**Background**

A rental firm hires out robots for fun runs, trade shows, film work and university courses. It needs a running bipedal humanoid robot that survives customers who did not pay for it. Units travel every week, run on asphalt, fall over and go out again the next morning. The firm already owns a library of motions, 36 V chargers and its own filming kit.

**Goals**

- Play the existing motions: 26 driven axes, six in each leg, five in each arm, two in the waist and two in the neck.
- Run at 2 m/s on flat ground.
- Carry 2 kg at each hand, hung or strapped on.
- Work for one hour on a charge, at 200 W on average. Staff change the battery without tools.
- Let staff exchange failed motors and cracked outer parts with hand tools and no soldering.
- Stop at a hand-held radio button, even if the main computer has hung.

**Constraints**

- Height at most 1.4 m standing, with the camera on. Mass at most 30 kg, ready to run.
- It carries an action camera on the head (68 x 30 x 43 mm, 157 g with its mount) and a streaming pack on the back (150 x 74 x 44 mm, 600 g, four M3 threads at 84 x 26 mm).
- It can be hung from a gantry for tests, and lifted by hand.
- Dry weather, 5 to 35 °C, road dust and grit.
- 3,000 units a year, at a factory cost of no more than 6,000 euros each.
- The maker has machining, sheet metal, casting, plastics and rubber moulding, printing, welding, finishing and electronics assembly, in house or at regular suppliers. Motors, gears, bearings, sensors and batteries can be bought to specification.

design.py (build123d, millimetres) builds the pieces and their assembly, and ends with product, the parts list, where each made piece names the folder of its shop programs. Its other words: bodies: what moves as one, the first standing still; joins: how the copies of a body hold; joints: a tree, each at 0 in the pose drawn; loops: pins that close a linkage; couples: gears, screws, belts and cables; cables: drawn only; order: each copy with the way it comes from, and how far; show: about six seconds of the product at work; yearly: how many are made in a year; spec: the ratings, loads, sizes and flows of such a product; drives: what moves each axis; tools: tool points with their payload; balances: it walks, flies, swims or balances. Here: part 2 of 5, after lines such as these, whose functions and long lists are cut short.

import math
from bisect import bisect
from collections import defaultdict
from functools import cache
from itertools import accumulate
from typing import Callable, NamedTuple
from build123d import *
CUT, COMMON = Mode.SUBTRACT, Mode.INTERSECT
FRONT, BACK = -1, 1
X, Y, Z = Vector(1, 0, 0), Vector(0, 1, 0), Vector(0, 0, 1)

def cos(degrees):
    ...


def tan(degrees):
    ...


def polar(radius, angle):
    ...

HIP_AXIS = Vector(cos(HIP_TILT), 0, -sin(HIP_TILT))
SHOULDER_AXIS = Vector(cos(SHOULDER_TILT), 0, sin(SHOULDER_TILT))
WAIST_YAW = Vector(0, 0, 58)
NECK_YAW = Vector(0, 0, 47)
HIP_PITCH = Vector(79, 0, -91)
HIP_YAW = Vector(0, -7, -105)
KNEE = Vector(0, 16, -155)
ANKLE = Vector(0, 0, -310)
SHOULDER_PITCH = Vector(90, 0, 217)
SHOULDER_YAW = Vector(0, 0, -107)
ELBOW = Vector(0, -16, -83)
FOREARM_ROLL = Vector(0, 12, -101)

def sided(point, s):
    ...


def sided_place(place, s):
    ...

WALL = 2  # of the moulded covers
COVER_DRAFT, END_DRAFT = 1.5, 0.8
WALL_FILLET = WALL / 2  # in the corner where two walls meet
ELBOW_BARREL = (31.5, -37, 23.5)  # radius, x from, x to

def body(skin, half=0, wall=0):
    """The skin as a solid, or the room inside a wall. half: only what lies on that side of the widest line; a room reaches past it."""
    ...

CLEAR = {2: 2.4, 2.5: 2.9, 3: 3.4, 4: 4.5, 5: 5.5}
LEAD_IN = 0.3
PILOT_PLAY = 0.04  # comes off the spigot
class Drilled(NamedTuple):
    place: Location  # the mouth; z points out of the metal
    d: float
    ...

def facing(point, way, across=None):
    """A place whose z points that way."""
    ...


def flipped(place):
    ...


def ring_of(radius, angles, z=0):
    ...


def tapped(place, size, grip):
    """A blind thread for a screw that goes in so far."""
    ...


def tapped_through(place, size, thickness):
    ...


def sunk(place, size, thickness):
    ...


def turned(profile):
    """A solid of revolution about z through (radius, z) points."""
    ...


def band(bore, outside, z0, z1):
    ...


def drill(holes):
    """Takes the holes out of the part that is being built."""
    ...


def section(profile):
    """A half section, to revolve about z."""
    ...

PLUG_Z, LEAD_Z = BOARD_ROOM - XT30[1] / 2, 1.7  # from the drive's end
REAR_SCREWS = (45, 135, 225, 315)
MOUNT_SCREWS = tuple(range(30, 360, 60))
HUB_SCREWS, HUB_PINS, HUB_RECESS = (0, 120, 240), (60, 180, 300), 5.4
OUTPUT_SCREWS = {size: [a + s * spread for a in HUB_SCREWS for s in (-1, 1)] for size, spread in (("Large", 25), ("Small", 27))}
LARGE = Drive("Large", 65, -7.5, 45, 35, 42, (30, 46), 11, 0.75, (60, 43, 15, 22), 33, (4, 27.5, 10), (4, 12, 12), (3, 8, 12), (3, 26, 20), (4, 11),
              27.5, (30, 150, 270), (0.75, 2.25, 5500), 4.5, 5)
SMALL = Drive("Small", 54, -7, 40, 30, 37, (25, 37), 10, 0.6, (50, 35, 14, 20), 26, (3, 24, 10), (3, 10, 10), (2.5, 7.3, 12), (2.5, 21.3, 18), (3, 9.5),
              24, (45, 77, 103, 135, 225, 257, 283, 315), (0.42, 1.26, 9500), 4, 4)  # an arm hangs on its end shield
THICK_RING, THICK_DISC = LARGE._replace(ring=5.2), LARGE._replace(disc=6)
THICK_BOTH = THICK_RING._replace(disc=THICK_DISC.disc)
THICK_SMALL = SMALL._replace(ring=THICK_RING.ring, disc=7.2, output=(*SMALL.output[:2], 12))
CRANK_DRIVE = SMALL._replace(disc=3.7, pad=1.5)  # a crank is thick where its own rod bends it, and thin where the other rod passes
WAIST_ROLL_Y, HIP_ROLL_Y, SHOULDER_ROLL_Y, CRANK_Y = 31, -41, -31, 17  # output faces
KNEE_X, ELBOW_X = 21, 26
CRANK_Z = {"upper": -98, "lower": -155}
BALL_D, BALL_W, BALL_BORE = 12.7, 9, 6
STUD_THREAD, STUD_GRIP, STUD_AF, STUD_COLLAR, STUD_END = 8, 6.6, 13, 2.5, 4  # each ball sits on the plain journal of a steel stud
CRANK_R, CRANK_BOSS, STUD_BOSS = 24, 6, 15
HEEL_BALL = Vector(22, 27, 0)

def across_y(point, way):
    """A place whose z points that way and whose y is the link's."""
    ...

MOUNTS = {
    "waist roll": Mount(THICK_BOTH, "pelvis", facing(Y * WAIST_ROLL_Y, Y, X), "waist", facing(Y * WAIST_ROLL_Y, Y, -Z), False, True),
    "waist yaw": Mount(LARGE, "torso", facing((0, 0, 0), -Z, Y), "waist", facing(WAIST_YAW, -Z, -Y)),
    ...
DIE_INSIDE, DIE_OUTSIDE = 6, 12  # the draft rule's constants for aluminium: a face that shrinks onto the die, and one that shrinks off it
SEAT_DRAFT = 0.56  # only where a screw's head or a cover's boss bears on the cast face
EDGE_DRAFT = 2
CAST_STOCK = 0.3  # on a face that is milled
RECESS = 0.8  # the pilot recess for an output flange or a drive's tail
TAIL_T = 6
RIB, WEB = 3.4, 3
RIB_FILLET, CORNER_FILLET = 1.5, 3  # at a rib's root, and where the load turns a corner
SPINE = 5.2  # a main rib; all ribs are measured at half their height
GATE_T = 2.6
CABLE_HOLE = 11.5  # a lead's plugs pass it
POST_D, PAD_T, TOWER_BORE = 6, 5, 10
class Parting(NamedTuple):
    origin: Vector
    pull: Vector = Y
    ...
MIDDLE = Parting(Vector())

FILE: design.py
class Seat(NamedTuple):
    place: Location  # the milled flat; z points out of the metal
    d: float
    height: float = 2
    bore: float = 0


class Casting(NamedTuple):
    blank: Part
    parting: Parting
    rings: tuple = ()  # (drive, place) of each housing that is screwed on by its face
    discs: tuple = ()  # of each output
    tails: tuple = ()  # of each drive that is screwed on by its end shield
    seats: tuple = ()
    holes: tuple = ()
    gate: tuple = ()  # a land where the runner is trimmed off: its middle, the way out, its width
    cores: tuple = ()  # hollows that pins of the die leave, open along the pull
    pockets: tuple = ()  # and open against it


def belt(circles):
    """The face inside a belt that runs anticlockwise round circles (x, y, radius)."""
    circles = list(circles)
    if sum(a[0] * b[1] - a[1] * b[0] for a, b in zip(circles, circles[1:] + circles[:1])) < 0:
        circles.reverse()
    if len(circles) == 1:
        return Pos(*circles[0][:2]) * Face(Wire.make_circle(circles[0][2]))
    runs, edges = [], []
    for (x0, y0, r0), (x1, y1, r1) in zip(circles, circles[1:] + circles[:1]):
        angle = math.degrees(math.atan2(y1 - y0, x1 - x0) - math.acos((r0 - r1) / math.hypot(x1 - x0, y1 - y0)))
        runs.append((Vector(x0, y0) + Vector(polar(r0, angle)), Vector(x1, y1) + Vector(polar(r1, angle)), angle))
    for (x, y, r), before, after in zip(circles, runs[-1:] + runs, runs):
        if r:
            edges.append(Edge.make_three_point_arc(before[1], Vector(x, y) + Vector(polar(r, before[2] + (after[2] - before[2]) % 360 / 2)), after[0]))
        edges.append(Edge.make_line(*after[:2]))
    return Face(Wire(edges))


def both(*circles):
    """The circles, then their mirror images on the way back."""
    return [*circles, *((-x, y, r) for x, y, r in circles[::-1] if x)]


def prism(place, circles, z0, z1):
    return place * Solid.extrude(Pos(0, 0, z0) * belt(circles), (0, 0, z1 - z0))


def flat(plane, circles, thickness, draft=EDGE_DRAFT):
    """A plate that lies on the parting."""
    with BuildPart() as plate:
        extrude(belt(circles), amount=abs(thickness), taper=draft)
    return plane * (plate.part if thickness > 0 else plate.part.mirror(Plane.XY))


def die_draft(depth, face=DIE_INSIDE):
    """Inside, 1.9 degrees at 25 deep and 1.2 at 60; outside."""
    return 57 / (face * math.sqrt(depth))


def wedge(parting, point, normal, thickness, height, drafts):
    """An endless wall along the pull: that thick at that height, and thickest at the parting. The drafts are its back's and its front's."""
    root, run, slopes = parting.under(point), normal.cross(parting.normal) * 400, [tan(draft) for draft in drafts]
    far = min(height + 0.9 * thickness / sum(slopes), 100)
    corners = [(s * (thickness / 2 + (height - abs(h)) * slope), s * h) for s, slope in zip((-1, 1), slopes) for h in (-far, 0, far)]
    return Solid.extrude(Face(Wire.make_polygon([root - run + normal * a + parting.pull * b for a, b in corners])), run * 2)


def upright(parting, place, span, circles, inside=(-1,), seat=0, past=0):
    """A plate that stands along the pull. At the place's origin, or so far past it, it lies between two heights of the place.
    inside: its faces that shrink onto the die, -1 for the lower; seat: the one that screw heads bear on."""
    plane, plate = Plane(place), prism(place, circles, span[0] - 2, span[1] + 2)
    box = (facing(parting.origin, parting.normal).inverse() * plate).bounding_box()
    drafts = [SEAT_DRAFT if s == seat else die_draft(max(box.max.Z, -box.min.Z), DIE_INSIDE if s in inside else DIE_OUTSIDE) for s in (-1, 1)]
    middle = plane.origin + plane.z_dir * (sum(span) / 2)
    return plate & wedge(parting, middle, plane.z_dir, span[1] - span[0], (middle - parting.under(middle)).length + past, drafts)


def rib(parting, a, b, reach_a, reach_b=None, thickness=RIB, draft=None):
    """A wall between two points of the parting; at each end it reaches (from, to) along the pull."""
    a, b, reach_b = parting.under(a), parting.under(b), reach_b or reach_a
    way, normal, depth = (b - a).normalized(), (b - a).cross(parting.pull).normalized(), max(map(abs, reach_a + reach_b))
    lean = tan(max(die_draft(depth, DIE_OUTSIDE), 1))
    ends = [[p + parting.pull * h - out * abs(h) * lean for h in sorted({*reach, 0})] for p, out, reach in ((a, -way, reach_a), (b, way, reach_b))]
    outline = Wire.make_polygon([p - normal * 10 for p in ends[0] + ends[1][::-1]])
    return Solid.extrude(Face(outline), normal * 20) & wedge(parting, a, normal, thickness, depth / 2, [draft or die_draft(depth)] * 2)


def web(parting, points):
    """A thin plate in a parting across y, through (x, z) points."""
    return Solid.extrude(Face(Wire.make_polygon([parting.under((x, 0, z)) - Y * (WEB / 2) for x, z in points])), Y * WEB)


def corners(blank, *points, sides=(1,)):
    """The inside corners that have their middles at those points."""
    edges = blank.edges()
    return [min(edges, key=lambda edge: (edge @ 0.5 - sided(p, s)).length) for s in sides for p in points if s > 0 or p[0]]


def cone(tip, way, d, length, draft):
    """That diameter at the tip, and growing along the way."""
    return Solid.make_cone(d / 2, d / 2 + length * tan(draft), length, Plane(Vector(tip), z_dir=way))


def post(parting, tip, d=POST_D, face=DIE_OUTSIDE):
    run = parting.under(tip) - Vector(tip)
    return cone(tip, run, d, run.length + 0.2, die_draft(run.length, face))


def pad_faces(spots, y=0, half=BACK):
    """Where a cover bears on pads whose middle is at that y."""
    return [Vector(x, y + half * PAD_T / 2, z) for x, z in spots]


def pads(parting, spots, y=0):
    """On both faces of a rib, where its draft has thinned it."""
    return [prism(at_y(y).location, [(x, z, 4.8), (parting.origin.X - 6, z, 5.3)], -5, 5) & wedge(parting, (x, y, z), Y, PAD_T, parting.origin.X - x, [SEAT_DRAFT] * 2) for x, z in spots]


def towers(parting, spots, y):
    """They carry pads forward, close to the front cover; their outside follows their core."""
    return [post(parting, p, TOWER_BORE + 4.2, DIE_INSIDE) for p in pad_faces(spots, y, FRONT)]


def tower_cores(parting, spots, y):
    return [cone(p, Y, TOWER_BORE, 60, die_draft((parting.under(p) - p).length)) for p in pad_faces(spots, y)]


def tie_holes(points, thickness=5, recess=None):
    """For the screws that hold a cover, from behind."""
    return [Drilled(facing(p, Y), CLEAR[3], thickness + 0.5, recess=recess) for p in points]


def ring_span(g):
    return g.face - CAST_STOCK, g.face + g.ring + CAST_STOCK


def disc_span(g):
    return -RECESS, g.disc


def ring_r(g):
    return g.d / 2 + 1.5


def disc_r(g):
    return g.flange / 2 + 3


def ring_upright(parting, g, place, circles):
    """A ring that stands along the pull, and still has its stock at the farthest screw."""
    return upright(parting, place, ring_span(g), circles, past=g.mount[1])


def hood(g, place, within, depth, face=0):
    """A curved wall round a part of the housing. It starts on the ring's rear face, or for 1 on its front face."""
    r, root, lean = g.d / 2 + 1.2, ring_span(g)[face], depth * tan(die_draft(depth))
    return place * turned([(r, root), (r + SPINE, root), (r + SPINE - lean, root - depth), (r + lean, root - depth)]) & within


def collar_wall(g, root, height):
    """A low wall round the housing, that thick where it stands on the ring."""
    r, z = g.d / 2 + 0.8, ring_span(g)[0]
    return turned([(r, z), (r + root, z), (r + root - height * tan(die_draft(height, DIE_OUTSIDE)), z - height), (r + height * tan(die_draft(height)), z - height)])


def ring_seats(g, place):
    """The flat for the screw heads, and the drive's seat."""
    return Seat(place * Pos(0, 0, g.face + g.ring), 2 * ring_r(g) + 0.6), Seat(flipped(place * Pos(0, 0, g.face)), g.d + 0.8, 3)


def ring_screws(g, place):
    return [sunk(place * p, g.mount[0], g.ring + 1) for p in ring_of(g.mount[1], MOUNT_SCREWS, g.face + g.ring)]


def disc_seat(g, place):
    return Seat(flipped(place), g.flange)


def disc_holes(g, place):
    """The cable's way and the dowel holes."""
    through = g.disc + g.pad + 1
    return [Drilled(flipped(place), CABLE_HOLE, through), *(Drilled(flipped(place * p), g.pins[0], through + 0.6, ream=through) for p in ring_of(g.pins[1], HUB_PINS))]


def disc_heads(g, place):
    return [place * Pos(*polar(g.output[1], a), g.disc + g.pad * (cos(a) > -0.5)) for a in OUTPUT_SCREWS[g.name]]


def disc_screws(g, place):
    size = g.output[0]
    return [sunk(p, size, g.disc + g.pad) if g.flush else Drilled(flipped(p) * Pos(0, 0, g.disc), CLEAR[size], g.disc + 1) for p in disc_heads(g, place)]


def driver_holes(name, g, centre, d, within):
    """A straight driver's way up through the hood of the drive at that centre, to those screws of the named output that it hides."""
    def arch(radius, y):
        return centre.Z + math.sqrt(radius ** 2 - y ** 2)

    heads = [(p.position, abs(p.position.Y - centre.Y)) for p in disc_heads(*driven(name)) if within(p.position)]
    spans = [(p, arch(g.d / 2 + 0.6, y + d / 2), arch(ring_r(g) + 5.5, y - d / 2)) for p, y in heads]
    return [Drilled(facing((p.X, p.Y, low), -Z), d, high - low) for p, low, high in spans]


def tail_seat(g, place):
    return Seat(place * Pos(0, 0, g.end), g.d + PILOT_PLAY)


def tail_screws(g, place):
    return [sunk(flipped(place * p), 3, TAIL_T) for p in ring_of(g.rear_r, REAR_SCREWS, g.end - TAIL_T)]


def seat_shape(seat, lead_in=False):
    r = seat.d / 2
    mouth = [(r, RECESS - LEAD_IN), (r + 1, RECESS - LEAD_IN + 1), (r + 1, seat.height)] if lead_in else [(r, seat.height)]
    return seat.place * turned([(0, 0), (r, 0), *mouth, (0, seat.height)])


def as_cast(casting):
    with BuildPart() as raw:
        add(casting.blank)
        for core in (*casting.cores, *casting.pockets):
            add(core, mode=CUT)
        if casting.gate:
            middle, out, width = casting.gate
            with BuildSketch(Plane(middle, x_dir=casting.parting.pull, z_dir=out)):
                Rectangle(GATE_T, width)
            extrude(amount=-2.5)
    return raw.part


def machined(casting):
    with BuildPart() as frame:
        add(as_cast(casting))
        for g, place in casting.rings:
            add([seat_shape(seat) for seat in ring_seats(g, place)], mode=CUT)
            add(place * turned(band(0, g.spigot, g.face - 1, -1)), mode=CUT)
            drill(ring_screws(g, place))
        for g, place in casting.discs:
            add(seat_shape(disc_seat(g, place), True), mode=CUT)
            drill(disc_holes(g, place) + disc_screws(g, place))
        for g, place in casting.tails:
            add(seat_shape(tail_seat(g, place)), mode=CUT)
            drill(tail_screws(g, place))
        for seat in casting.seats:
            add(seat_shape(seat), mode=CUT)
        if casting.holes:
            drill(casting.holes)
    return frame.part


def held(name, s=1):
    return MOUNTS[name].drive, sided_place(MOUNTS[name].at, s)


def driven(name):
    return MOUNTS[name].drive, MOUNTS[name].out


def at_y(y):
    """Sketches on it are in (x, z); it faces forward."""
    return Plane.XZ.offset(-y)


def at_x(x):
    """Sketches on it are in (y, z)."""
    return Plane.YZ.offset(x).location


def beside(axis, along, down):
    """A point so far out along a tilted pitch axis, and so far below it."""
    return axis * along + Y.cross(axis) * down


def xz(point, radius):
    return point.X, point.Z, radius


RING_PLATE = ring_span(LARGE)[1] - ring_span(LARGE)[0]
CELL = ring_r(LARGE) + 2.4  # from a pitch drive's axis to the walls beside it
PELVIS_Y = WAIST_ROLL_Y + ring_span(LARGE)[0]
PELVIS_T = ring_span(THICK_RING)[1] - ring_span(THICK_RING)[0]
PELVIS_FLOOR = -121.5
PELVIS_TIES, PELVIS_PAD = ((49, -19.8), (-49, -19.8), (0, -108)), -18
IMU_AT, IMU_PITCH = Vector(0, PELVIS_Y + PELVIS_T, -39), 18
PELVIS_BOARD_Y, PELVIS_POSTS = 34.5, (-51, -91)  # z of each post


@cache
def pelvis_casting():
    parting = Parting(Y * PELVIS_Y)
    with BuildPart() as blank:
        add(flat(at_y(PELVIS_Y), both((0, 0, 36), (48.6, -20.4, 9), (48, -32.5, 3)), -PELVIS_T))
        add(flat(at_y(PELVIS_Y), both((0, PELVIS_POSTS[0], 4), (IMU_PITCH / 2, IMU_AT.Z, 4), (IMU_PITCH / 2, -28, 4)), -PELVIS_T))
        add(flat(at_y(PELVIS_Y), both((0, -88, 5), xz(HIP_PITCH + beside(HIP_AXIS, -5, 26), 0), (59.5, PELVIS_FLOOR - 1, 0)), -RIB))
        add(rib(parting, (-60, 0, PELVIS_FLOOR), (60, 0, PELVIS_FLOOR), (-34, 2)))
        with BuildPart(mode=Mode.PRIVATE) as hip:
            add(ring_upright(parting, LARGE, across_y(HIP_PITCH, HIP_AXIS), [(0, -1, 34), (29, -9, 9.5), (33, PELVIS_Y, 6), (12, 28, 7), (-12, 28, 7), (-35.8, PELVIS_Y, 6), (-32, -12, 9.5)]))
            add(rib(parting, *(HIP_PITCH + beside(HIP_AXIS, along, -CELL - 1.3) for along in (-4, -69)), (-38, 2), (-32, 2), 6.6))
            add(flat(at_y(PELVIS_Y), [xz(HIP_PITCH + beside(HIP_AXIS, *p), 0) for p in ((-5, -25), (-5, -38), (-39.5, -38), (-52, -51), (-88, -36), (-88, -25))], -PELVIS_T))
            # Ribs behind and before the plate take the hip's torque up beside the waist drive
            add(rib(parting, (37.4, 0, 4), (37.4, 0, -16), (1, 9), (1, 21), 5))
            add(rib(parting, (37.4, 0, -15), (37.4, 0, -36), (1, 21), thickness=5))
            add(rib(parting, (37, 0, 7), (35.2, 0, -28), (-5, 1), (-26, 1), 4.6))
            add(rib(parting, *(HIP_PITCH + beside(HIP_AXIS, along, -CELL - 1.3) for along in (-42, -68)), (1, 12), (1, 22), 5))
            add(rib(parting, *(HIP_PITCH + beside(HIP_AXIS, along, -CELL - 1.3) for along in (-5.5, -60)), (1, 5.2), (1, 7.4), 6.6))
        add([hip.part, hip.part.mirror(Plane.YZ), *towers(parting, PELVIS_TIES, PELVIS_PAD), *(post(parting, (0, PELVIS_BOARD_Y, z)) for z in PELVIS_POSTS)])
        fillet(corners(blank, (86, 4, -56), (56, 6, -120), (33, 29, -28), sides=(1, -1)), 1.5 * CORNER_FILLET)
        fillet(corners(blank, (0, 23, -119), (58, 23, -115), sides=(1, -1)), RIB_FILLET)
    board = [tapped(facing((0, PELVIS_BOARD_Y, z), Y), 3, 6.4) for z in PELVIS_POSTS]
    imu = [tapped_through(facing(IMU_AT + X * (s * IMU_PITCH / 2), Y), 2.5, PELVIS_T) for s in (1, -1)]
    return Casting(blank.part, parting, rings=(held("waist roll"), held("hip pitch"), held("hip pitch", -1)), gate=(Vector(0, PELVIS_Y + GATE_T / 2, 36.4), Z, 16),
                   holes=tie_holes(pad_faces(PELVIS_TIES, PELVIS_PAD)) + imu + board, cores=tower_cores(parting, PELVIS_TIES, PELVIS_PAD))


YOKE_CABLE_Z, YOKE_CHEEK = 45, 21  # x of the two cheeks, which run from the front skirt round the corner and down past the roll flange
YOKE_CABLE = facing((0, WAIST_ROLL_Y + THICK_DISC.disc + 0.5, YOKE_CABLE_Z), Y)
YOKE_COVER_SEATS = [Vector(x, WAIST_ROLL_Y + THICK_DISC.disc, 27) for x in (9, -9)]


@cache
def waist_yoke_casting():
    parting = Parting(WAIST_YAW - Z * LARGE.disc, Z)
    with BuildPart() as blank:
        add(flat(Plane(parting.origin), both((0, 0, 33), (27, -13, 12), (27, 14, 12), (25, WAIST_ROLL_Y + 2, 4)), LARGE.disc + RECESS))
        add(upright(parting, facing(Y * WAIST_ROLL_Y, Y, -X), disc_span(THICK_DISC), both((0, 0, disc_r(LARGE)), (YOKE_CHEEK, -10, 4), (28, parting.origin.Z + 1, 0))))
        for s in (1, -1):
            add(upright(parting, facing(X * (s * YOKE_CHEEK), X, Y), (-2.6, 2.6), [(35, parting.origin.Z, 0), (49.5, parting.origin.Z, 0), (39, 14, 10), (41, -11, 0), (35, -11, 0)], [-s]))
            add(rib(parting, (s * YOKE_CHEEK, WAIST_ROLL_Y + 1, 0), (s * YOKE_CHEEK, -18, 0), (-15.6, 1), (-12.5, 1), 5.6))
            add(rib(parting, (s * 35, 19, 0), (s * 35, -18, 0), (-19, 1), thickness=WEB))
            add(rib(parting, (s * 24, -17.6, 0), (s * 35.5, -17.6, 0), (-15, 1), (-20, 1)))
        add(rib(parting, (-26, -17.5, 0), (26, -17.5, 0), (-13, 1), thickness=WEB))
        fillet(corners(blank, (YOKE_CHEEK, 29, 38), sides=(1, -1)), CORNER_FILLET)
        fillet(corners(blank, (18, 7, 53), (24, 7, 53), (0, 29, 53), (0, -16, 53), (33, 2, 53), (18, -16, 47), (29, -16, 53), (18, 29, 45), sides=(1, -1)), RIB_FILLET)
    return Casting(blank.part, parting, discs=(driven("waist roll"), driven("waist yaw")), seats=[Seat(facing(p, Y), 10) for p in YOKE_COVER_SEATS],
                   gate=(parting.origin + Vector(0, -33.4, GATE_T / 2), -Y, 10), cores=[cone((s * YOKE_CHEEK, WAIST_ROLL_Y + 1.8, 42), Z, 4, 20, die_draft(16)) for s in (1, -1)],
                   holes=[Drilled(YOKE_CABLE, CABLE_HOLE, 8.5), *(tapped_through(facing(p, Y), 2.5, 7.2) for p in YOKE_COVER_SEATS)])


HIP_COLLAR = 13  # the hip's bracket is a cup round its roll drive, this deep
# It is cored where cup and disc meet: each pocket's corners, along and under the pitch axis, and its depth
HIP_POCKETS = ((((6, -16.5), (27.5, -11.5), (6, 2)), 13), (((6.5, -12), (14, -6), (3.8, 13)), 12.5), (((2.8, 35), (3.2, 38)), 7))
# The shoulder's bracket has a gusset over and one under its roll drive: root and toe, along and under the pitch axis, and its height at each
SHOULDER_GUSSETS = (((4, -27.2), (31, -26.4), 31, 3), ((4, 19.8), (17, 31), 18, 0))


def pitch_bracket(pitch, roll, axis, above, below, collar=0, gussets=()):
    """Carries a roll drive on a pitch drive's output; its disc reaches so far above and below the pitch axis."""
    centre, r = MOUNTS[roll].at.position, ring_r(LARGE) + (2.8 if collar else 2.5)
    y, outline = centre.Y - ring_span(LARGE)[0], [xz(centre, r), xz(beside(axis, 1.7, 2 - above), 3), xz(beside(axis, 1.7, below - 2), 3)]
    parting = Parting(Y * y)
    with BuildPart() as blank:
        add(flat(at_y(y), outline, RING_PLATE))
        if collar:
            add(flat(at_y(y), outline, -collar))
            add(flat(at_y(y + collar), [xz(centre, LARGE.d / 2 + 1.2)], collar, die_draft(collar)), mode=CUT)
        add(upright(parting, MOUNTS[pitch].out, disc_span(MOUNTS[pitch].drive), [(-above, y - 1, 0), (below, y - 1, 0), (below - 15, 14, 14), (15 - above, 14, 14)], [1]))
        for root, toe, high, low in gussets:
            add(rib(parting, beside(axis, *root), beside(axis, *toe), (-1, high), (-1, low), WEB))
        fillet(corners(blank, beside(axis, 7, 0) + Y * (y + collar)), CORNER_FILLET)
        if gussets:
            fillet(corners(blank, beside(axis, 20, -25) + Y * y, beside(axis, 13, 25) + Y * y), RIB_FILLET)
    pockets = [flat(at_y(y - RING_PLATE), [xz(beside(axis, *p), 2) for p in points], -deep, die_draft(deep)) for points, deep in HIP_POCKETS if collar]
    return Casting(blank.part, parting, rings=(held(roll),), discs=(driven(pitch),), gate=(Vector(centre.X + r + 0.2, y - GATE_T / 2, centre.Z), X, 7), pockets=pockets)


@cache
def hip_bracket_casting():
    return pitch_bracket("hip pitch", "hip roll", HIP_AXIS, 24, 42, HIP_COLLAR)


@cache
def shoulder_bracket_casting():
    return pitch_bracket("shoulder pitch", "shoulder roll", SHOULDER_AXIS, 33, 22, gussets=SHOULDER_GUSSETS)


HAUNCH_TIES = ((30, -33), (-30, -33))
HAUNCH_REAR = Vector(0, HIP_YAW.Y + ring_r(LARGE), HIP_YAW.Z + 5.3)
HAUNCH_CABLE = facing((0, HIP_ROLL_Y - THICK_DISC.disc, HIP_YAW.Z - LARGE.end - PLUG_Z), -Y)
TIE_RECESS = (6.2, 2.4)


@cache
def hip_frame_casting():
    y, z = HIP_ROLL_Y + RECESS, HIP_YAW.Z + 4
    parting, r = Parting(Y * y), ring_r(LARGE)
    with BuildPart() as blank:
        add(flat(at_y(y), both((0, 0, disc_r(LARGE)), (*HAUNCH_TIES[0], 4.5), (27, -50, 3)), THICK_DISC.disc + RECESS))
        add(flat(at_y(y), both((31, -40, 0), (35.6, -69, 0), (35.6, z, 0)), RIB))
        add(ring_upright(parting, THICK_RING, across_y(HIP_YAW, -Z), both((0, 0, r), (r - 2.3, 8, 4), (r + 2.5, y - HIP_YAW.Y, 0), (24, y - HIP_YAW.Y - 12.4, 3))))
        for s in (1, -1):
            add(rib(parting, (s * 33, 0, z), (s * 28.6, 0, -41), (-1, 17), (-1, 4), 5))
            add(rib(parting, (s * 34.4, 0, z), (s * 34.4, 0, -70), (-1, 42), (-1, 6), 3.2))
            add(rib(parting, (s * 18.9, 0, 7), (s * 19.6, 0, -13), (-15, -1), (-23, -1), 4.6))
            add(rib(parting, (s * 19.5, 0, -12), (s * 24, 0, z), (-23.2, -1), (-15, -1), 4.8))
            add(rib(parting, (s * 21.5, 0, -55), (s * -23.5, 0, z + 9), (-17, -1), (-14, -1), 3.8))  # crossed, against the yaw drive's twist
    return Casting(blank.part, parting, rings=(held("hip yaw"),), discs=(driven("hip roll"),),
                   holes=[*tie_holes(((x, y, z) for x, z in HAUNCH_TIES), 7, TIE_RECESS), Drilled(flipped(HAUNCH_CABLE) * Pos(0, 0, THICK_DISC.disc + RECESS), CABLE_HOLE, 7.5), tapped(facing(HAUNCH_REAR, Y), 2.5, 4.5)])


THIGH_TIES, THIGH_PAD = ((-5, -46), (-5, -98)), -20.5
# Crossed ribs on the outer face take the yaw drive's twist; they start and end over the front and the rear rib
THIGH_KNOTS = [(Vector(0, THIGH_PAD, front), Vector(0, y, rear)) for front, y, rear in ((-3, 18, -3), (-40, 18, -38), (-76, 10.6, -72), (-115, 12, -104))]
# The knee's hood is squared off in front, so that the driver's holes start on a flat there
HOOD_L, HOOD_NOOK, HOOD_ROOF, HOOD_FOOT = 25, Vector(0, -17, -126.8), 5.4, -146.5  # its length, that inside corner, the wall round it, and where this ends


@cache
def thigh_beam_casting():
    back, x = (KNEE_X + z for z in ring_span(THICK_BOTH))
    parting, knee, crossings = Parting(X * x, X), (KNEE.Y, KNEE.Z, ring_r(LARGE)), []
    with BuildPart() as blank:
        add(upright(parting, flipped(Pos()), disc_span(LARGE), [(-1, -1, 24.6), (x, -26.2, 0), (x + 5, -18, 4), (x + 5, 16, 4), (x, 24.2, 0)], (), 1))
        add(flat(at_x(x), [knee, (15.2, -117.5, 0), (14.8, -72, 0), (-28, -70, 8)], back - x))
        add(flat(at_x(x), [(KNEE.Y, KNEE.Z, ring_r(LARGE) + 2.8)], back - x))
        add(hood(*held("knee"), flat(at_x(x), [(-26, -140, 0), (60, -140, 0), (60, -110, 0), (-26, -110, 0)], -26), HOOD_L, 1))
        add(flat(at_x(x), [(12.4, -80, 0), (21.4, -40, 0), (21.4, -3, 0), (-23.8, -3, 0), (-27.5, -70, 8)], -RIB))
        for (front, rear), (next_front, next_rear) in zip(THIGH_KNOTS, THIGH_KNOTS[1:]):
            crossings.append(Axis(front, next_rear - front).intersect(Axis(rear, next_front - rear)) + X * x)
            add([rib(parting, a, b, (-1, 9.4), (-1, 8), 5) for a, b in ((front, next_rear), (next_front, rear))])
            add(post(parting, crossings[-1] + X * 10, 12, DIE_INSIDE))
        add(MOUNTS["knee"].at * collar_wall(THICK_BOTH, 3.2, 11) & flat(at_x(x), both((60, KNEE.Z - 5, 0), (60, -110, 0)), -26))
        add([rib(parting, (0, THIGH_PAD, -3), (0, THIGH_PAD, -110), (-29, 0), thickness=SPINE), *pads(parting, THIGH_TIES, THIGH_PAD)])
        add(rib(parting, (0, THIGH_PAD - 0.2, -106), (0, -19.5, -124), (-26, 0), (-25.3, 0), 4.4))
        _, front, ledge = HOOD_NOOK
        add(flat(at_x(x), [(front - HOOD_ROOF, ledge + HOOD_ROOF, 0), (-2, ledge + HOOD_ROOF, 0), (-2, HOOD_FOOT, 0), (-20.8, HOOD_FOOT, 0)], -HOOD_L, die_draft(HOOD_L)))
        add(flat(at_x(back), [(front + RIB_FILLET, ledge - RIB_FILLET, RIB_FILLET), (0, ledge, 0), (0, KNEE.Z, 0), (-15.2, KNEE.Z, 0)], -HOOD_L, -die_draft(HOOD_L + back - x)), mode=CUT)
        add(rib(parting, (0, 19, -3), (0, 18, -39), (-30, 0), (-14, 0)))
        add(rib(parting, (0, 18.6, -36), (0, 12, -74), (-14.3, 0)))
        add(rib(parting, (0, 11.9, -71), (0, 13, -119.4), (-14.6, 0), thickness=5.4))
        fillet(corners(blank, (4, 13, -117), (12, 16, -116), (3, -18, -5)), CORNER_FILLET)
        fillet(corners(blank, (16, -18, -35), (16, -23, -34), (13, -23, -86), (13, 10, -94), (13, -18, -87), (16, 0, -5), (16, 16, -22), (13, 3, -118), (13, -11, -122)), RIB_FILLET)
    access = [hole if hole.place.position.Y > 0 else Drilled(Pos(0, 0, HOOD_NOOK.Z - hole.place.position.Z) * hole.place, hole.d, HOOD_ROOF + 2)
              for hole in driver_holes("hip yaw", LARGE, KNEE, 6, lambda p: p.X > 0)]
    return Casting(blank.part, parting, rings=(held("knee"),), discs=(driven("hip yaw"),), pockets=[cone(p + X * 4, -X, 4.5, 11, die_draft(10)) for p in crossings],
                   holes=tie_holes(pad_faces(THIGH_TIES, THIGH_PAD)) + access)


SHIN_Y = (CRANK_Y + ring_span(SMALL)[0], CRANK_Y + ring_span(SMALL)[1])  # the faces of its web
SHIN_TIES, SHIN_PAD = ((-16, -63.5), (0, -191.5)), -25

SHIN_TOP = -43  # of its web, just clear of the thigh
CHEEK_X = KNEE_X + THICK_BOTH.disc
CHEEK_RIBS = (((-20.2, 12, 5), (-21, -50, 5.4)), ((15.5, -5.4, 3.4), (5, -34, 6)), ((5.2, -31, 6.1), (5.2, -72, 5.4)))  # outside the knee; each end's y, z and height
GUARD_TIES = ((0, -238), (0, -268))
PIVOT_D, BUSH_D, BUSH_L, BUSH_FLANGE = 8, 10, 5.5, (15, 1)
CROSS = (21, 32, 14)  # x, y, z
LUG_T = BUSH_L - BUSH_FLANGE[1]
EAR_X, LUG_Y = (size / 2 + BUSH_FLANGE[1] + 0.2 for size in CROSS[:2])  # inner faces


def cheek_slide():
    """The room of the die's slide that forms those ribs."""
    return prism(at_y(0).location, [(CHEEK_X - 0.8, 16, 0), (CHEEK_X - 0.8, -59, 0), (31, -75, 0), (80, -75, 0), (80, 16, 0)], -20, 26)


@cache
def shin_beam_casting():
    parting, ear, wide = Parting(Y * SHIN_Y[0]), EAR_X + LUG_T / 2, 30.1
    with BuildPart() as blank:
        add(flat(at_y(SHIN_Y[0]), [(26, SHIN_TOP, 0), *both((wide + 1.6, -70, 0), (wide + 1.6, -168, 0), (ear + 1.5, -216, 0), (ear - 0.5, -283, 0)), (-22, -54, 0)], SHIN_Y[0] - SHIN_Y[1]))
        add(upright(parting, at_x(KNEE_X), disc_span(THICK_BOTH), [(SHIN_Y[0], 15.6, 10), (-7, -2, 27), (-31, -36, 4), (-28, -58, 0), (SHIN_Y[0], -59, 0), (12, -58, 0), (12.6, -42, 0), (11, -10, 9.5)]))
        add([rib(Parting(X * CHEEK_X, X), (0, *a[:2]), (0, *b[:2]), (-1, a[2]), (-1, b[2]), 6.6) & cheek_slide() for a, b in CHEEK_RIBS])
        add(rib(parting, (KNEE_X + 2, 0, SHIN_TOP - 0.5), (-13, 0, -62), (-40, 2), (-25, 2), 5))
        add(rib(parting, (KNEE_X + 2, 0, -52), (wide - 0.7, 0, -76), (-37, 2), (-25, 2), 5))
        for s in (1, -1):
            add(rib(parting, (s * wide, 0, -72), (s * wide, 0, -169), (-26, 3), (-25, 3)))
            add(rib(parting, (s * wide, 0, -167), (s * ear, 0, -216), (-24, 2.5), (-21, 2.5)))
            add(upright(parting, at_x(s * ear), (-LUG_T / 2, LUG_T / 2), [(-12, -212, 0), (0, ANKLE.Z, 10), (SHIN_Y[0], ANKLE.Z - 10.3, 0), (10.2, -284, 0), (12, -212, 0), (SHIN_Y[0], -211.5, 0)]))
            add([rib(parting, (s * ear, 0, z + 4.5), (-s * ear, 0, z + 24.5), (-19.5, 1), thickness=2.6) for _, z in GUARD_TIES])  # crossed, against twist
            add(rib(parting, (s * 17, 0, -207), (s * 4.5, 0, -195.7), (-20, 1), thickness=2.6))
            add(rib(parting, (s * 6, 0, -190), (s * 24.8, 0, -184.5), (-22, 1), thickness=2.6))
        add(towers(parting, SHIN_TIES, SHIN_PAD))
    width = 2 * (EAR_X + LUG_T)
    return Casting(blank.part, parting, rings=(held("upper crank"), held("lower crank")), discs=(driven("knee"),), cores=tower_cores(parting, SHIN_TIES, SHIN_PAD),
                   gate=(Vector(wide + 3, SHIN_Y[0] + GATE_T / 2, -126), X, 16),
                   holes=[*tie_holes(pad_faces(SHIN_TIES, SHIN_PAD)), *tie_holes((x, SHIN_Y[1], z) for x, z in GUARD_TIES),
                          Drilled(facing(ANKLE + X * (width / 2), X), BUSH_D, width + 2, ream=width + 1)])


FOOT_Z = (-44, -40.5)
HEEL_POST = (7.1, HEEL_BALL.X - BALL_W / 2 - STUD_COLLAR)  # x from, x to
FOOT_OUTLINE = both((0, 22, 24), (6, -88, 22), (0, -104, 22))


@cache
def foot_plate_casting():
    parting, base = Parting(Z * FOOT_Z[1], Z), FOOT_Z[1] - 1
    with BuildPart() as blank:
        add(flat(Plane(parting.origin), FOOT_OUTLINE, FOOT_Z[0] - FOOT_Z[1]))
        for s in (1, -1):
            add(upright(parting, at_y(s * (LUG_Y + LUG_T / 2)).location, (-LUG_T / 2, LUG_T / 2), both((0, 0, 8), (13, base, 0))))
            add(upright(parting, at_x(0), sorted((s * HEEL_POST[0], s * (HEEL_POST[1] + CAST_STOCK))), [(HEEL_BALL.Y, 0, STUD_BOSS / 2), (LUG_Y + 1, base, 0), (39, base, 0)]))
            add(rib(parting, (s * 8, -LUG_Y - 2, 0), (s * 12, -112, 0), (-1, 20), (-1, 3), WEB))
            add(rib(parting, (s * 8, -LUG_Y - 1, 0), (s * 8, LUG_Y + 1, 0), (-1, 12), thickness=WEB))
    heels, length = [facing((s * HEEL_POST[1], HEEL_BALL.Y, 0), X * s) for s in (1, -1)], 2 * (LUG_Y + LUG_T)
    return Casting(blank.part, parting, seats=[Seat(p, STUD_BOSS + 3) for p in heels], gate=(Vector(28.05, -87.6, FOOT_Z[1] - GATE_T / 2), X, 6.5),
                   holes=[*(tapped_through(p, STUD_THREAD, HEEL_POST[1] - HEEL_POST[0] + 0.2) for p in heels), Drilled(facing(Y * (-length / 2), -Y), BUSH_D, length + 2, ream=length + 1)])


CRANK_PAD_R = 4.8  # the pad's corners, round the two middle screws


@cache
def crank_casting():
    g, parting = CRANK_DRIVE, Parting(Z * -RECESS, Z)
    outline = [(0, 0, disc_r(g)), (CRANK_R, 0, STUD_BOSS / 2 + 0.6)]
    with BuildPart() as blank:
        add(flat(Plane(parting.origin), outline, g.disc + RECESS))
        pad = flat(Plane(Z * g.disc), [(0, g.output[1], CRANK_PAD_R), (0, -g.output[1], CRANK_PAD_R), (CRANK_R, 0, disc_r(g))], g.pad, 45)
        add(pad & flat(Plane(parting.origin), outline, g.disc + g.pad + RECESS))
        add(cone((CRANK_R, 0, CRANK_BOSS), -Z, STUD_BOSS, 2.5, 5))
    return Casting(blank.part, parting, discs=(driven("upper crank"),), holes=[tapped_through(Pos(CRANK_R, 0, CRANK_BOSS), STUD_THREAD, CRANK_BOSS + RECESS)],
                   gate=(Vector(-disc_r(SMALL) - 0.1, 0, GATE_T / 2 - RECESS), -X, 3))


TORSO_TIES, TORSO_PAD = ((65.5, 88), (-65.5, 88), (65.5, 158), (-65.5, 158)), -35
BAY_X, BAY_Z, BAY_BACK = 58, (81, 161), 59  # the battery's bay, to the middle of its walls; they run back as rails on all four sides
BAY_DRAFT = die_draft(BAY_BACK)


def rail(y):
    """Half the thickness of a rail of the bay."""
    return RIB / 2 + (BAY_BACK / 2 - y) * tan(BAY_DRAFT)


LATCH_AT, LATCH_HOLE = Vector(BAY_X + RIB / 2, 47, sum(BAY_Z) / 2), 12
BUFFER_AT, BUFFER_POST = Vector(BAY_X + 3.4, BAY_BACK, LATCH_AT.Z + 16), 8.6  # a post along each side rail carries a buffer
RESISTOR, RESISTOR_Y, RESISTOR_TAB, RESISTOR_PITCH = (100, 36, 7), 40, 2, 90  # the braking resistor lies on heat paste under the lower rail, over the fans
RESISTOR_AT = Pos(0, RESISTOR_Y, BAY_Z[0] - rail(RESISTOR_Y)) * Rot(180 + BAY_DRAFT, 0, 0)
RESISTOR_TIES = [RESISTOR_AT * Pos(s * RESISTOR_PITCH / 2, 0) for s in (1, -1)]
RESISTOR_HOLES = [sunk(flipped(p * Pos(0, 0, -2 * rail(RESISTOR_Y))), 3, RIB) for p in RESISTOR_TIES]
BOARDS_Y = -36
POWER_POSTS = [(x, z) for x in (-40, 40) for z in BAY_Z]
COMPUTER_POSTS = ((-26, 238), (26, 238), (0, 172))
RECEIVER_POSTS = ((-46, 32), (46, 32))
NECK_SEAT, NECK_FOOT = 238, 21
EYES, EYE_BOSS, EYE_RISE, EYE_THREAD = [Vector(x, 0, 258) for x in (55, -55)], 10, 12, 10  # each eye stands on a metal boss that rises through the collar
HANDLE_SEATS, HANDLE_POST = [Vector(x, 63, 247) for x in (47, -47)], (8, 12.5)
SHOULDER_RIB = 27  # half the width of the ribs over and under a shoulder drive


def handle_post(seat, grow):
    wide, high = HANDLE_POST
    return [(seat.X, seat.Z + s * (high - wide) / 2, wide / 2 + grow) for s in (1, -1)]


@cache
def torso_frame_casting():
    parting, deep, wide, posts = MIDDLE, (-20, 20), (-SHOULDER_RIB, SHOULDER_RIB), (*POWER_POSTS, *COMPUTER_POSTS, *RECEIVER_POSTS)
    lower, upper = ([SHOULDER_PITCH + beside(SHOULDER_AXIS, along, down) for along in (-4.8, inner)] for down, inner in ((CELL + 1, -75), (-CELL - 0.3, -72)))
    shoulder, lean = across_y(SHOULDER_PITCH, SHOULDER_AXIS), die_draft(HANDLE_SEATS[0].Y, DIE_OUTSIDE)
    with BuildPart() as blank:
        add(ring_upright(parting, LARGE, across_y((0, 0, 0), -Z), both((0, 1, 34), (39, 18, 4), (43.6, 0, 0), (39, -18, 4), (0, -1, 34))))
        add(rib(parting, (-BAY_X, 0, BAY_Z[0]), (BAY_X, 0, BAY_Z[0]), (-19, 19)))
        add(rib(parting, (-52, 0, BAY_Z[0]), (52, 0, BAY_Z[0]), (0, BAY_BACK)))
        add(rib(parting, (-29.5, 0, BAY_Z[1]), (29.5, 0, BAY_Z[1]), (-26, BAY_BACK)))
        add(rib(parting, (-13, 0, NECK_SEAT - 2.7), (13, 0, NECK_SEAT - 2.7), (-26, 26), thickness=6.8))
        add(rib(parting, (0, 0, BAY_Z[1]), (0, 0, NECK_SEAT - 3), (-24, 24), thickness=WEB))
        with BuildPart(mode=Mode.PRIVATE) as flank:
            add(rib(parting, (39.6, 0, 5), (BAY_X - 0.6, 0, BAY_Z[0] + 1), (-20.5, 20.5), (-19.5, 19.5), 4.4))
            add(rib(parting, (BAY_X, 0, BAY_Z[0] - 2), (BAY_X, 0, 171), deep, (-26, 26)))
            add(rib(parting, (BAY_X, 0, LATCH_AT.Z - 20), (BAY_X, 0, LATCH_AT.Z + 20), (0, BAY_BACK)))
            add(post(parting, BUFFER_AT, BUFFER_POST))
            add(ring_upright(parting, LARGE, shoulder, [(0, 0, CELL + 2)]))
            add(upright(parting, shoulder, (-9.4, -4.6), both((0, 1, CELL + 3), (CELL - 3, 22, 7), (CELL + 4.6, 0, 0), (CELL - 3, -22, 7), (0, -1, CELL + 3))))
            add([rib(parting, *ends, wide, thickness=5) for ends in (lower, upper)])
            add(web(parting, [(47.5, 36), (74.5, 80), (75, 150), (88, 178), (BAY_X, 171), (BAY_X, BAY_Z[0])]))
            add(web(parting, [(40, 12), (BAY_X - 1, BAY_Z[0]), (35, BAY_Z[0]), (35, 12)]))
            add([rib(parting, (BAY_X, 0, z), (x, 0, z), (-reach, 0), thickness=13) for (x, z), reach in zip(TORSO_TIES[::2], (19.5, 24))])
            add(flat(at_y(0), handle_post(HANDLE_SEATS[0], HANDLE_SEATS[0].Y * tan(lean)), -HANDLE_SEATS[0].Y, lean))
            add(rib(parting, (POWER_POSTS[-1][0], 0, BAY_Z[1]), (POWER_POSTS[-1][0] - 1, 0, BAY_Z[1] + 4.5), (-18, 0), thickness=5.4))
            add([rib(parting, (EYES[0].X, 0, 246), EYES[0], (-11, 11), (-7.5, 7.5)), Solid.make_cylinder(EYE_BOSS / 2, EYE_RISE + 10.3, Plane(EYES[0] - Z * 10, x_dir=X))])
        add([flank.part, flank.part.mirror(Plane.YZ)])
        add(towers(parting, TORSO_TIES, TORSO_PAD))
        add([post(parting, (x, BOARDS_Y, z)) for x, z in posts])
    eyes = [Pos(p + Z * EYE_RISE) for p in EYES]
    holes = [*tie_holes(pad_faces(TORSO_TIES, TORSO_PAD)), *(tapped(facing((x, BOARDS_Y, z), -Y), 3, 6.4) for x, z in posts),
             *RESISTOR_HOLES, *(tapped(facing(p, Y), 5, 10) for p in HANDLE_SEATS), *(tapped(p, 6, EYE_THREAD) for p in eyes), *(tapped_through(Pos(0, y, NECK_SEAT), 3, 6.4) for y in (NECK_FOOT, -NECK_FOOT)),
             *(Drilled(facing(sided(LATCH_AT, s), X * s), LATCH_HOLE, RIB + 0.5) for s in (1, -1))]
    return Casting(blank.part, parting, rings=(held("waist yaw"), held("shoulder pitch"), held("shoulder pitch", -1)),
                   seats=[*(Seat(p, 15) for p in eyes), *(Seat(Pos(0, y, NECK_SEAT), 35) for y in (-17, 0, 17))], holes=holes, cores=tower_cores(parting, TORSO_TIES, TORSO_PAD))


# The grip stands behind the head's nod, with 45 of room for the fingers to the collar and the back, and 52 to the backpack
HANDLE_Y, HANDLE_TOP, HANDLE_BEND = 103, 296, 18
HANDLE_W, HANDLE_T, HANDLE_EDGE, HANDLE_FOOT = 18, 8, 3.4, 15


@cache
def handle_casting():
    (x, y, z), top = HANDLE_SEATS[0], HANDLE_TOP - HANDLE_T / 2
    reach, edge = HANDLE_Y - y, HANDLE_T / 2 - HANDLE_W / 2 * tan(die_draft(HANDLE_W / 2))
    with BuildPart() as blank:
        with BuildLine(at_y(HANDLE_Y)) as bow:
            FilletPolyline((x, z), (x, top), (-x, top), (-x, z), radius=HANDLE_BEND)
        with BuildSketch(Plane((x, HANDLE_Y, z))) as grip:
            add(belt(both((edge, -HANDLE_W / 2, 0), (HANDLE_T / 2, 0, 0), (edge, HANDLE_W / 2, 0))))
            fillet([v for v in grip.vertices() if abs(v.Y) > 1], HANDLE_EDGE)
        sweep(path=bow.wire())
        for seat in HANDLE_SEATS:  # each foot is cored for its screw, and for the screw's head
            add([flat(at_y(HANDLE_Y), [xz(seat, HANDLE_FOOT / 2)], length) for length in (reach, -HANDLE_W / 2)])
            add([cone(seat + Y * reach, way, d, length + 1, die_draft(length)) for way, d, length in ((-Y, CLEAR[5], reach), (Y, 9.2, HANDLE_W / 2))], mode=CUT)
    return Casting(blank.part, Parting(Y * HANDLE_Y), gate=(Vector(x + HANDLE_FOOT / 2 + 0.1, HANDLE_Y - GATE_T / 2, z), X, 3))


SERVO_D, SERVO_L, HORN_D, HORN_T, SERVO_BORE = 30, 17, 17, 3.5, 5  # the neck's bought actuators
HORN_SCREWS, CASE_SCREWS = ring_of(5.6, (0, 120, 240)), ring_of(12.2, (0, 90, 270))
NECK_D, HEAD_FOOT = 53, -6
NOD_SERVO = facing(X * -8.5, X, -Z)  # in the neck
TURN_SERVO = Pos(NECK_YAW + Z * HEAD_FOOT)
SHELF_Z, YOKE_T = NECK_YAW.Z + HEAD_FOOT - HORN_T - SERVO_L, 5


@cache
def neck_yoke_casting():
    parting = Parting(Z * SHELF_Z, Z)
    with BuildPart() as blank:
        add(flat(Plane(parting.origin), [(x, y, 9.5) for x, y in ((6, 6), (-6, 6), (-6, -6), (6, -6))], -YOKE_T))
        add(upright(parting, at_x(NOD_SERVO.position.X), (-CAST_STOCK, YOKE_T), both((3.5, 0, HORN_D / 2 + 1), (14.4, SHELF_Z - 1, 0))))
    return Casting(blank.part, parting, seats=[Seat(flipped(NOD_SERVO), HORN_D + 1)], gate=(Vector(15.7, 0, SHELF_Z - GATE_T / 2), X, 3),
                   holes=[*(sunk(NOD_SERVO * p * Pos(0, 0, YOKE_T), 2.5, YOKE_T) for p in HORN_SCREWS), Drilled(Pos(0, 0, SHELF_Z), SERVO_BORE, YOKE_T + 0.5),
                          *(Drilled(Pos(0, 0, SHELF_Z) * p, CLEAR[2.5], YOKE_T + 0.5) for p in CASE_SCREWS)])


HEAD_PLATE_T = 3.4
HEAD_LUGS, HEAD_LUG_T = ((16, HEAD_FOOT + 3.6), (-16, HEAD_FOOT + 3.6)), 4


@cache
def head_bracket_casting():
    parting = Parting(Z * HEAD_FOOT, Z)
    with BuildPart() as blank:
        add(flat(Plane(parting.origin), [(0, 0, HORN_D / 2 + 3)], HEAD_PLATE_T))
        add([rib(parting, X * (s * 10), X * (s * 21), (0, 7.5), thickness=HEAD_LUG_T, draft=SEAT_DRAFT) for s in (1, -1)])
    top = Pos(0, 0, HEAD_FOOT + HEAD_PLATE_T)
    return Casting(blank.part, parting, holes=[*(sunk(top * p, 2.5, HEAD_PLATE_T) for p in HORN_SCREWS), Drilled(top, SERVO_BORE, HEAD_PLATE_T + 0.5),
                                               *tie_holes(((x, HEAD_LUG_T / 2, z) for x, z in HEAD_LUGS), HEAD_LUG_T)])


DELTOID_TIES = ((25.2, -33.5), (-25.2, -33.5))
DELTOID_TOP = SHOULDER_YAW.Z - SMALL.end + TAIL_T
DELTOID_REAR = Vector(0, ring_r(SMALL) + 0.5, DELTOID_TOP - 3.5)
DELTOID_SWELL = -DELTOID_TIES[0][1] * tan(SEAT_DRAFT)


@cache
def shoulder_frame_casting():
    parting = Parting(Z * DELTOID_TOP, Z)
    with BuildPart() as blank:
        add(flat(Plane(parting.origin), both((0, 0, ring_r(SMALL) + 0.5), (27.4, -12, 2.6), (28.2, SHOULDER_ROLL_Y - 5, 2)), -TAIL_T - RECESS))
        split(bisect_by=Plane((0, SHOULDER_ROLL_Y - 7, DELTOID_TOP - 1.8), z_dir=Y + Z))  # the bevel keeps the corner as thin as the walls
        add(upright(parting, at_y(SHOULDER_ROLL_Y).location, disc_span(THICK_DISC), both((0, 0, disc_r(LARGE)), (19, 6, 4.4), (*DELTOID_TIES[0], 4.1), (29.5, DELTOID_TOP - 1, 0)), seat=1))
        for s in (1, -1):  # a rib down the front, which runs on under the corner, and one beside the drive
            add(upright(parting, at_x(s * 19), (-2.4, 2.4), [(-36, 8, 0), (-44.4, 0, 0), (-45.2, DELTOID_TOP, 0), (-43, -45, 0), (-36.6, -54, 0), (-26, -54, 0), (-25.6, -41, 0), (-36, -41, 0)]))
            add(rib(parting, (s * 27, -32.5, 0), (s * 28.5, -8, 0), (-12, -1), thickness=2.6))
    ties = tie_holes(((x, SHOULDER_ROLL_Y + RECESS, z) for x, z in DELTOID_TIES), 7.5, TIE_RECESS)
    return Casting(blank.part, parting, discs=(driven("shoulder roll"),), tails=(held("shoulder yaw"),), gate=(Vector(30.5, -24, DELTOID_TOP - GATE_T / 2), X, 7),
                   holes=[*ties, tapped(facing(DELTOID_REAR, Y), 2.5, 4.5)])


ARM_TIES = ((0, -27), (0, -44))
ARM_SIDE, ARM_SPINE = 15.2, -17  # y of the side ribs, and the z above which the spine is low, for the screws to pass
ARM_NECK = -46  # below this, the elbow's ring lies flush with the covers


@cache
def arm_beam_casting():
    x, face = (ELBOW_X + z for z in ring_span(THICK_SMALL))
    parting = Parting(X * x, X)
    with BuildPart() as blank:
        add(upright(parting, flipped(Pos()), disc_span(SMALL), [(0, 0, 18.5), (x, -18.9, 0), (x + 2, -9, 3), (x + 2, 9, 3), (x, 18.9, 0)], (), 1))
        add(flat(at_x(x), [(ELBOW.Y, ELBOW.Z, ELBOW_BARREL[0] - 0.2), (6, ARM_NECK - 3, 3), (-17, ARM_NECK - 3, 3)], face - x))
        add(hood(*held("elbow"), flat(at_x(x), [(-17.5, -45, 0), (3.3, -45, 0), (3.3, -66, 0), (-17.5, -66, 0)], -16), 15.4))
        add(flat(at_x(x), [(-13, -52, 0), (3, -52, 0), (4, -40, 0), (9, -2, 0), (-12, -2, 0), (-12, -40, 0)], 3))
        add(flat(at_x(x), [(-17, -52.5, 0), (-7, -53.5, 0), (6, -60, 0), (11.6, -50.5, 0), (17.5, -18.4, 0), (17.7, -2, 0), (-17.7, -2, 0), (-17.7, -18.4, 0), (-14.1, -40, 0)], -RIB))
        for s, foot, height in ((1, (0, 9.3, -50), 6), (-1, (0, -10.4, -53), 14)):  # both side ribs and the spine run from the disc to the elbow
            add(rib(parting, (0, s * ARM_SIDE, -2), (0, s * ARM_SIDE, ARM_SPINE - 1), (-25, 0), (-15, 0), 3.6))
            add(rib(parting, (0, s * ARM_SIDE, ARM_SPINE + 1), foot, (-15, 0), (-height, 0), 3.6))
        add(rib(parting, (0, 9.4, -48.4), (0, 4.2, -61.2), (-6.6, 0), thickness=3.6))
        add(rib(parting, (0, 0, -2), (0, 0, ARM_SPINE - 2), (-6.5, 0), thickness=4.4))
        add([rib(parting, (0, 0, ARM_SPINE), (0, 0, -55.5), (-24, 0), thickness=SPINE), *pads(parting, ARM_TIES)])
        fillet(corners(blank, *((x - RIB, s * y, z) for y, z in ((3, -35), (11, -33), (13, -10), (8, -4)) for s in (1, -1)), (15, -6, -51)), RIB_FILLET)
    return Casting(blank.part, parting, rings=(held("elbow"),), discs=(driven("shoulder yaw"),), cores=[cone((x - 3, -1, -51), X, 4.5, 10, die_draft(9))],
                   holes=tie_holes(pad_faces(ARM_TIES)) + driver_holes("shoulder yaw", SMALL, ELBOW, 5, lambda p: p.X > 5 and p.Y < 0))


CUFF_Z = FOREARM_ROLL.Z - SMALL.end + 2.5
CUFF_SEATS = [Vector(ELBOW_X + THICK_SMALL.disc - 0.2, y, -22) for y in (-3, 15)]
CUFF_INNER_SEAT = Vector(-ring_r(SMALL) - 0.5, FOREARM_ROLL.Y, CUFF_Z)


@cache
def elbow_bracket_casting():
    parting = Parting(Vector(), Y, FOREARM_ROLL.Y / CUFF_Z)
    edge, r = ELBOW_X + THICK_SMALL.disc, disc_r(SMALL)
    with BuildPart() as blank:
        add(upright(parting, at_x(ELBOW_X), disc_span(THICK_SMALL), [(0, 0, r), (*tuple(parting.under(Z * (r + 0.3)))[1:], 0), (-0.1, 0, r), (-4, CUFF_Z - 1, 0), (28, CUFF_Z - 1, 0)]))
        add(upright(parting, Pos(0, FOREARM_ROLL.Y, CUFF_Z), (-2.5 - RECESS, TAIL_T - 2.5), [(0, 0, ring_r(SMALL) + 0.5), (edge - 1.8, -15, 2), (edge + 0.6, 0, 0), (edge - 1.8, 15, 2)], [1]))
    return Casting(blank.part, parting, discs=(driven("elbow"),), tails=(held("forearm roll"),),
                   seats=[Seat(facing(p, X), 9) for p in CUFF_SEATS],
                   holes=[*(tapped_through(facing(p, X), 2.5, THICK_SMALL.disc + RECESS) for p in CUFF_SEATS), tapped(facing(CUFF_INNER_SEAT, -X), 2.5, 4.5)])


FOREARM_TIES = ((0, -30), (0, -68))
TANG = (6, 12, -142)  # x, y, and its end in the hand


@cache
def forearm_beam_casting():
    parting = MIDDLE
    with BuildPart() as blank:
        add(upright(parting, across_y((0, 0, 0), -Z), disc_span(SMALL), [(0, 0, 21)], [1]))
        for s in (1, -1):
            add(rib(parting, (s * 16, 0, -2), (s * 13.2, 0, -84), (-10, 10), (-5, 5)))
        add(web(parting, [(-15, -18), (15, -18), (13, -82), (6, -100), (-6, -100), (-13, -82)]))
        add(rib(parting, (0, 0, -78), (0, 0, TANG[2]), (-TANG[1] / 2, TANG[1] / 2), thickness=TANG[0]))
        add([post(parting, p, 9) for half in (FRONT, BACK) for p in pad_faces(FOREARM_TIES, 0, half)])
    return Casting(blank.part, parting, discs=(driven("forearm roll"),), holes=tie_holes(pad_faces(FOREARM_TIES)))


PIN_LOCK = Pos(6.5, 0, CROSS[2] / 2)  # the set screw that holds the pin
CROSS_HOLES = [*(Drilled(facing(Y * (s * CROSS[1] / 2), Y * s, X), 6, 15.5, tap=13.5) for s in (1, -1)), tapped_through(PIN_LOCK, 3, (CROSS[2] - PIVOT_D) / 2),
               Drilled(facing(X * (CROSS[0] / 2), X, Y), PIVOT_D, CROSS[0] + 1.5, ream=CROSS[0] + 0.5)]


def make_ankle_cross():
    with BuildPart() as cross:
        Box(*CROSS)
        drill(CROSS_HOLES)
    return cross.part


EYE_D, EYE_W, ROD_END_L, ROD_END_THREAD = 18, 4.5, 36, 22
ROD_D, ROD_GRIP, JAM_NUT = 9, 12, (10, 3.2)
ROD_EXTRA = {"upper": 3, "lower": 4}  # each crank stays short of dead centre with the ankle fully pitched and rolled
ROD_LENGTH = {level: z - ANKLE.Z + ROD_EXTRA[level] for level, z in CRANK_Z.items()}  # from ball to ball


def rod_holes(level):
    start = ROD_END_L - ROD_GRIP
    return [tapped(place, BALL_BORE, ROD_GRIP + 2) for place in (flipped(Pos(0, 0, start)), Pos(0, 0, ROD_LENGTH[level] - start))]


def make_rod(level):
    """z = 0 is the lower ball's centre."""
    holes = rod_holes(level)
    with BuildPart() as rod:
        revolve(section(band(0, ROD_D, *(hole.place.position.Z for hole in holes))), Axis.Z)
        drill(holes)
    return rod.part


STUD_TIP, STUD_RELIEF = STUD_COLLAR + BALL_W + STUD_END, (6.4, 1.5)


def stud_journal():
    """From the nut's end to the collar's rim; the collar is coned for the eye to tilt."""
    r = BALL_BORE / 2
    return [(r - 0.7, STUD_TIP), (r, STUD_TIP - 0.7), (r, STUD_COLLAR), (r + 1.6, STUD_COLLAR), (STUD_BOSS / 2 + 0.5, STUD_COLLAR - 0.9)]


def stud_thread():
    r = STUD_THREAD / 2
    return [(r - 0.8, -STUD_GRIP), (r, 0.8 - STUD_GRIP), (r, 0), (STUD_BOSS / 2 + 0.5, 0)]


def make_ball_stud():
    """z = 0 is the casting's face. A nut clamps the ball on the collar, and no thread lies where the rod bends it."""
    with BuildPart() as ball_stud:
        revolve(section([(0, STUD_TIP), *stud_journal(), *stud_thread()[::-1], (0, -STUD_GRIP)]), Axis.Z)
        revolve(section(band(STUD_RELIEF[0], STUD_AF, -STUD_RELIEF[1], 0)), Axis.Z, mode=CUT)
        with BuildSketch():
            RegularPolygon(STUD_AF / 2, 6, major_radius=False)
        extrude(amount=STUD_TIP, both=True, mode=COMMON)
    return ball_stud.part


# ---------------------------------------------------------------- Moulded covers

BOSS_D, PILOT_D, BOSS_DRAFT = 6, 2.45, 0.56  # for 2.9 screws that form their own thread
WELL_WALL, WELL_FLOOR, WELL_DRAFT = 1.4, 2.5, 0.6
THIN_FLOOR = 1.5  # of a shallow well, whose screw goes into metal
SEAM = 0.1  # the back half stands off the front half


class Moulding(NamedTuple):
    form: Callable  # the outer body for a wall of 0, else the room inside that wall
    pull: Vector
    parting: object  # a skin's widest line, or a point of a flat parting
    bosses: tuple = ()  # their tips
    ducts: tuple = ()  # (mouth, bore)
    wells: tuple = ()  # (seat on the frame, screw size, floor)
    studs: tuple = ()  # (seat on the frame, length, diameter of the boss)
    notches: tuple = ()  # open to the rim
    trims: tuple = ()  # open to the crown
    windows: tuple = ()  # through, along the pull
    grooves: tuple = ()  # seams in the outer face
    bound: Callable = None  # what bosses and wells end in, if they pass the rim


def beyond(point, normal):
    return facing(point, normal) * Solid.make_box(800, 800, 400, Plane((-400, -400, 0)))


def cut_off(z, way, pull, mid=0, draft=END_DRAFT):
    """Ends a half at that height, with draft."""
    return beyond(Z * z + pull * mid, Z * way + pull * tan(draft))


def blended(solid, *points, radius=WALL_FILLET):
    """Rounds the corners that have their middles at those points, and all that run on smoothly from them."""
    with BuildPart() as blend:
        add(solid)
        fillet(corners(blend, *points), radius)
    return blend.solid()


def skin_half(skin, half, facets=(), more=None, ends=(), trims=(), coves=(), **features):
    """One half of a skin. A facet (point, normal) flattens it; ends names the open ones that get draft, -1 for the lower; a cove (point, radius) rounds an inside corner."""
    pull = skin.at.z_dir * half
    trims = [*trims, *(cut_off(skin.rows[::-way][0][0] - way * 0.1, way, pull, half * skin.rows[::-way][0][6]) for way in ends)]

    def form(wall):
        solid = Pos(pull * (SEAM * (half == BACK))) * body(skin, half, wall)
        for point, normal in facets:
            solid -= beyond(Vector(point) - normal * wall, normal + pull * tan(1))
        for point, radius in coves if wall == WALL else ():
            solid = blended(solid, point, radius=radius)
        return solid + more(wall) if more else solid

    return Moulding(form, pull, skin, bound=lambda: body(skin, 0, WALL / 2) - [beyond(Vector(p) - n * (WALL / 2), n) for p, n in facets], trims=trims, **features)


def well_cone(seat, size, floor, pull, wall):
    """A screw's well: its outside for a wall of 0, its inside for 1."""
    return cone(seat + pull * (floor * wall), pull, 2 * size + 0.4 + 2 * WELL_WALL * (1 - wall), 120, WELL_DRAFT)


def pin(start, way, d, length):
    return Solid.make_cylinder(d / 2, length, Plane(Vector(start), z_dir=way))


def stud(seat, length, size, pull):
    """A sleeve round a boss of the frame, thickest at half its length."""
    r = size / 2 + 1.9
    return facing(seat, pull) * turned([(0, 0), (r, 0), (r + length / 2 * tan(1), length / 2), (r, length), (0, length)])


def stud_hole(seat, length, size, pull):
    return cone(seat + pull * (length + 1), -pull, size + 0.3, length + 2, END_DRAFT)


def moulded(m):
    with BuildPart() as cover:
        add(m.form(0))
        add(m.form(WALL), mode=CUT)
        columns = [cone(tip, m.pull, BOSS_D, 50, BOSS_DRAFT) - cone(tip, m.pull, PILOT_D, 50, -BOSS_DRAFT) for tip in m.bosses] + [well_cone(*well, m.pull, 0) for well in m.wells]
        if columns:
            bound = m.bound() if m.bound else m.form(WALL / 2)
            for mouth, bore in m.ducts:
                add((cone(mouth, m.pull, bore + 2 * WELL_WALL, 50, WELL_DRAFT) - cone(mouth, m.pull, bore, 50, -WELL_DRAFT)) & bound)
                fillet([edge for edge in cover.edges(Select.NEW) if (edge @ 0.5 - mouth).cross(m.pull).length > bore / 2], WELL_WALL / 2)
            add([column & bound for column in columns])
        for row in m.studs:
            add(stud(*row, m.pull))
        cuts = [*(well_cone(*well, m.pull, 1) for well in m.wells),
                *(pin(seat - m.pull, m.pull, CLEAR[size], floor + 2) for seat, size, floor in m.wells),
                *(stud_hole(*row, m.pull) for row in m.studs), *m.windows]
        for shapes in filter(None, [cuts, *([notch] for notch in (*m.grooves, *m.notches, *m.trims))]):
            add(shapes, mode=CUT)
    return cover.part


def mirrored(left):
    with BuildPart() as right:
        mirror(left, about=Plane.YZ)
    return right.part


def tied(half, spots, y=0):
    """Screws from behind pass the back half's wells and the frame's pads, into the front half's bosses."""
    seats = pad_faces(spots, y, half)
    return {"bosses": seats} if half == FRONT else {"wells": [(p, 3, WELL_FLOOR) for p in seats]}


def grille(x, z, radius, y, slot=2.4, stay=0):
    """Slots through a back wall, within a circle; a stay down the middle ties long bars."""
    rows = [(k * 4.5, math.sqrt(radius ** 2 - (k * 4.5) ** 2)) for k in range(-int(radius // 4.5), int(radius // 4.5) + 1)]
    spans = [(h, ends) for h, half in rows for ends in ([(s * (stay + slot) / 2, s * half) for s in (1, -1)] if stay else [(-half, half)])]
    return [prism(at_y(y).location, [(x + end, z + h, slot / 2) for end in ends], -30, 0) for h, ends in spans]


BACK_Y = 67  # the flat of the back
BACK_COVE = ((-27, BACK_Y - WALL, 222), 5)  # inside, round that flat
BATTERY_PLAY, BATTERY_HEADROOM = 0.4, 1  # to each side rail, and to the upper one
BATTERY_X, BATTERY_Y, BATTERY_Z = 55, (-30, BACK_Y + 2), (86, 156)
BUFFER, BUFFER_SQUEEZE = (8, 6), 0.9  # both push the battery back on its barbs, with about 30 N; it can go in 1 past them
BAY_PAD, BAY_PADS = (10, 30, 5), ((22, 35), (-22, 35))  # foam under the upper rail, squeezed by a third: about 70 N hold the battery down
RUNNERS = ((25, 0), (-25, 0), (12, 1), (-12, 1))  # x, and 0 under the battery or 1 over it; they let it in one way up only
BATTERY_PLUG, PLUG_PINS = Vector(-36, BOARDS_Y, 102.6), 7.2  # XT60
FANS, FAN_Y, FAN_PITCH, FAN_DUCT = ((22, 40), (-22, 40)), 47, 32, 38  # each fan closes the mouth of a duct, and blows out through its grille
FAN_SCREWS = [Vector(x + s * FAN_PITCH / 2, FAN_Y, z + s * math.copysign(FAN_PITCH / 2, x)) for x, z in FANS for s in (1, -1)]
SPEAKERS = ((17, 190), (-17, 190))
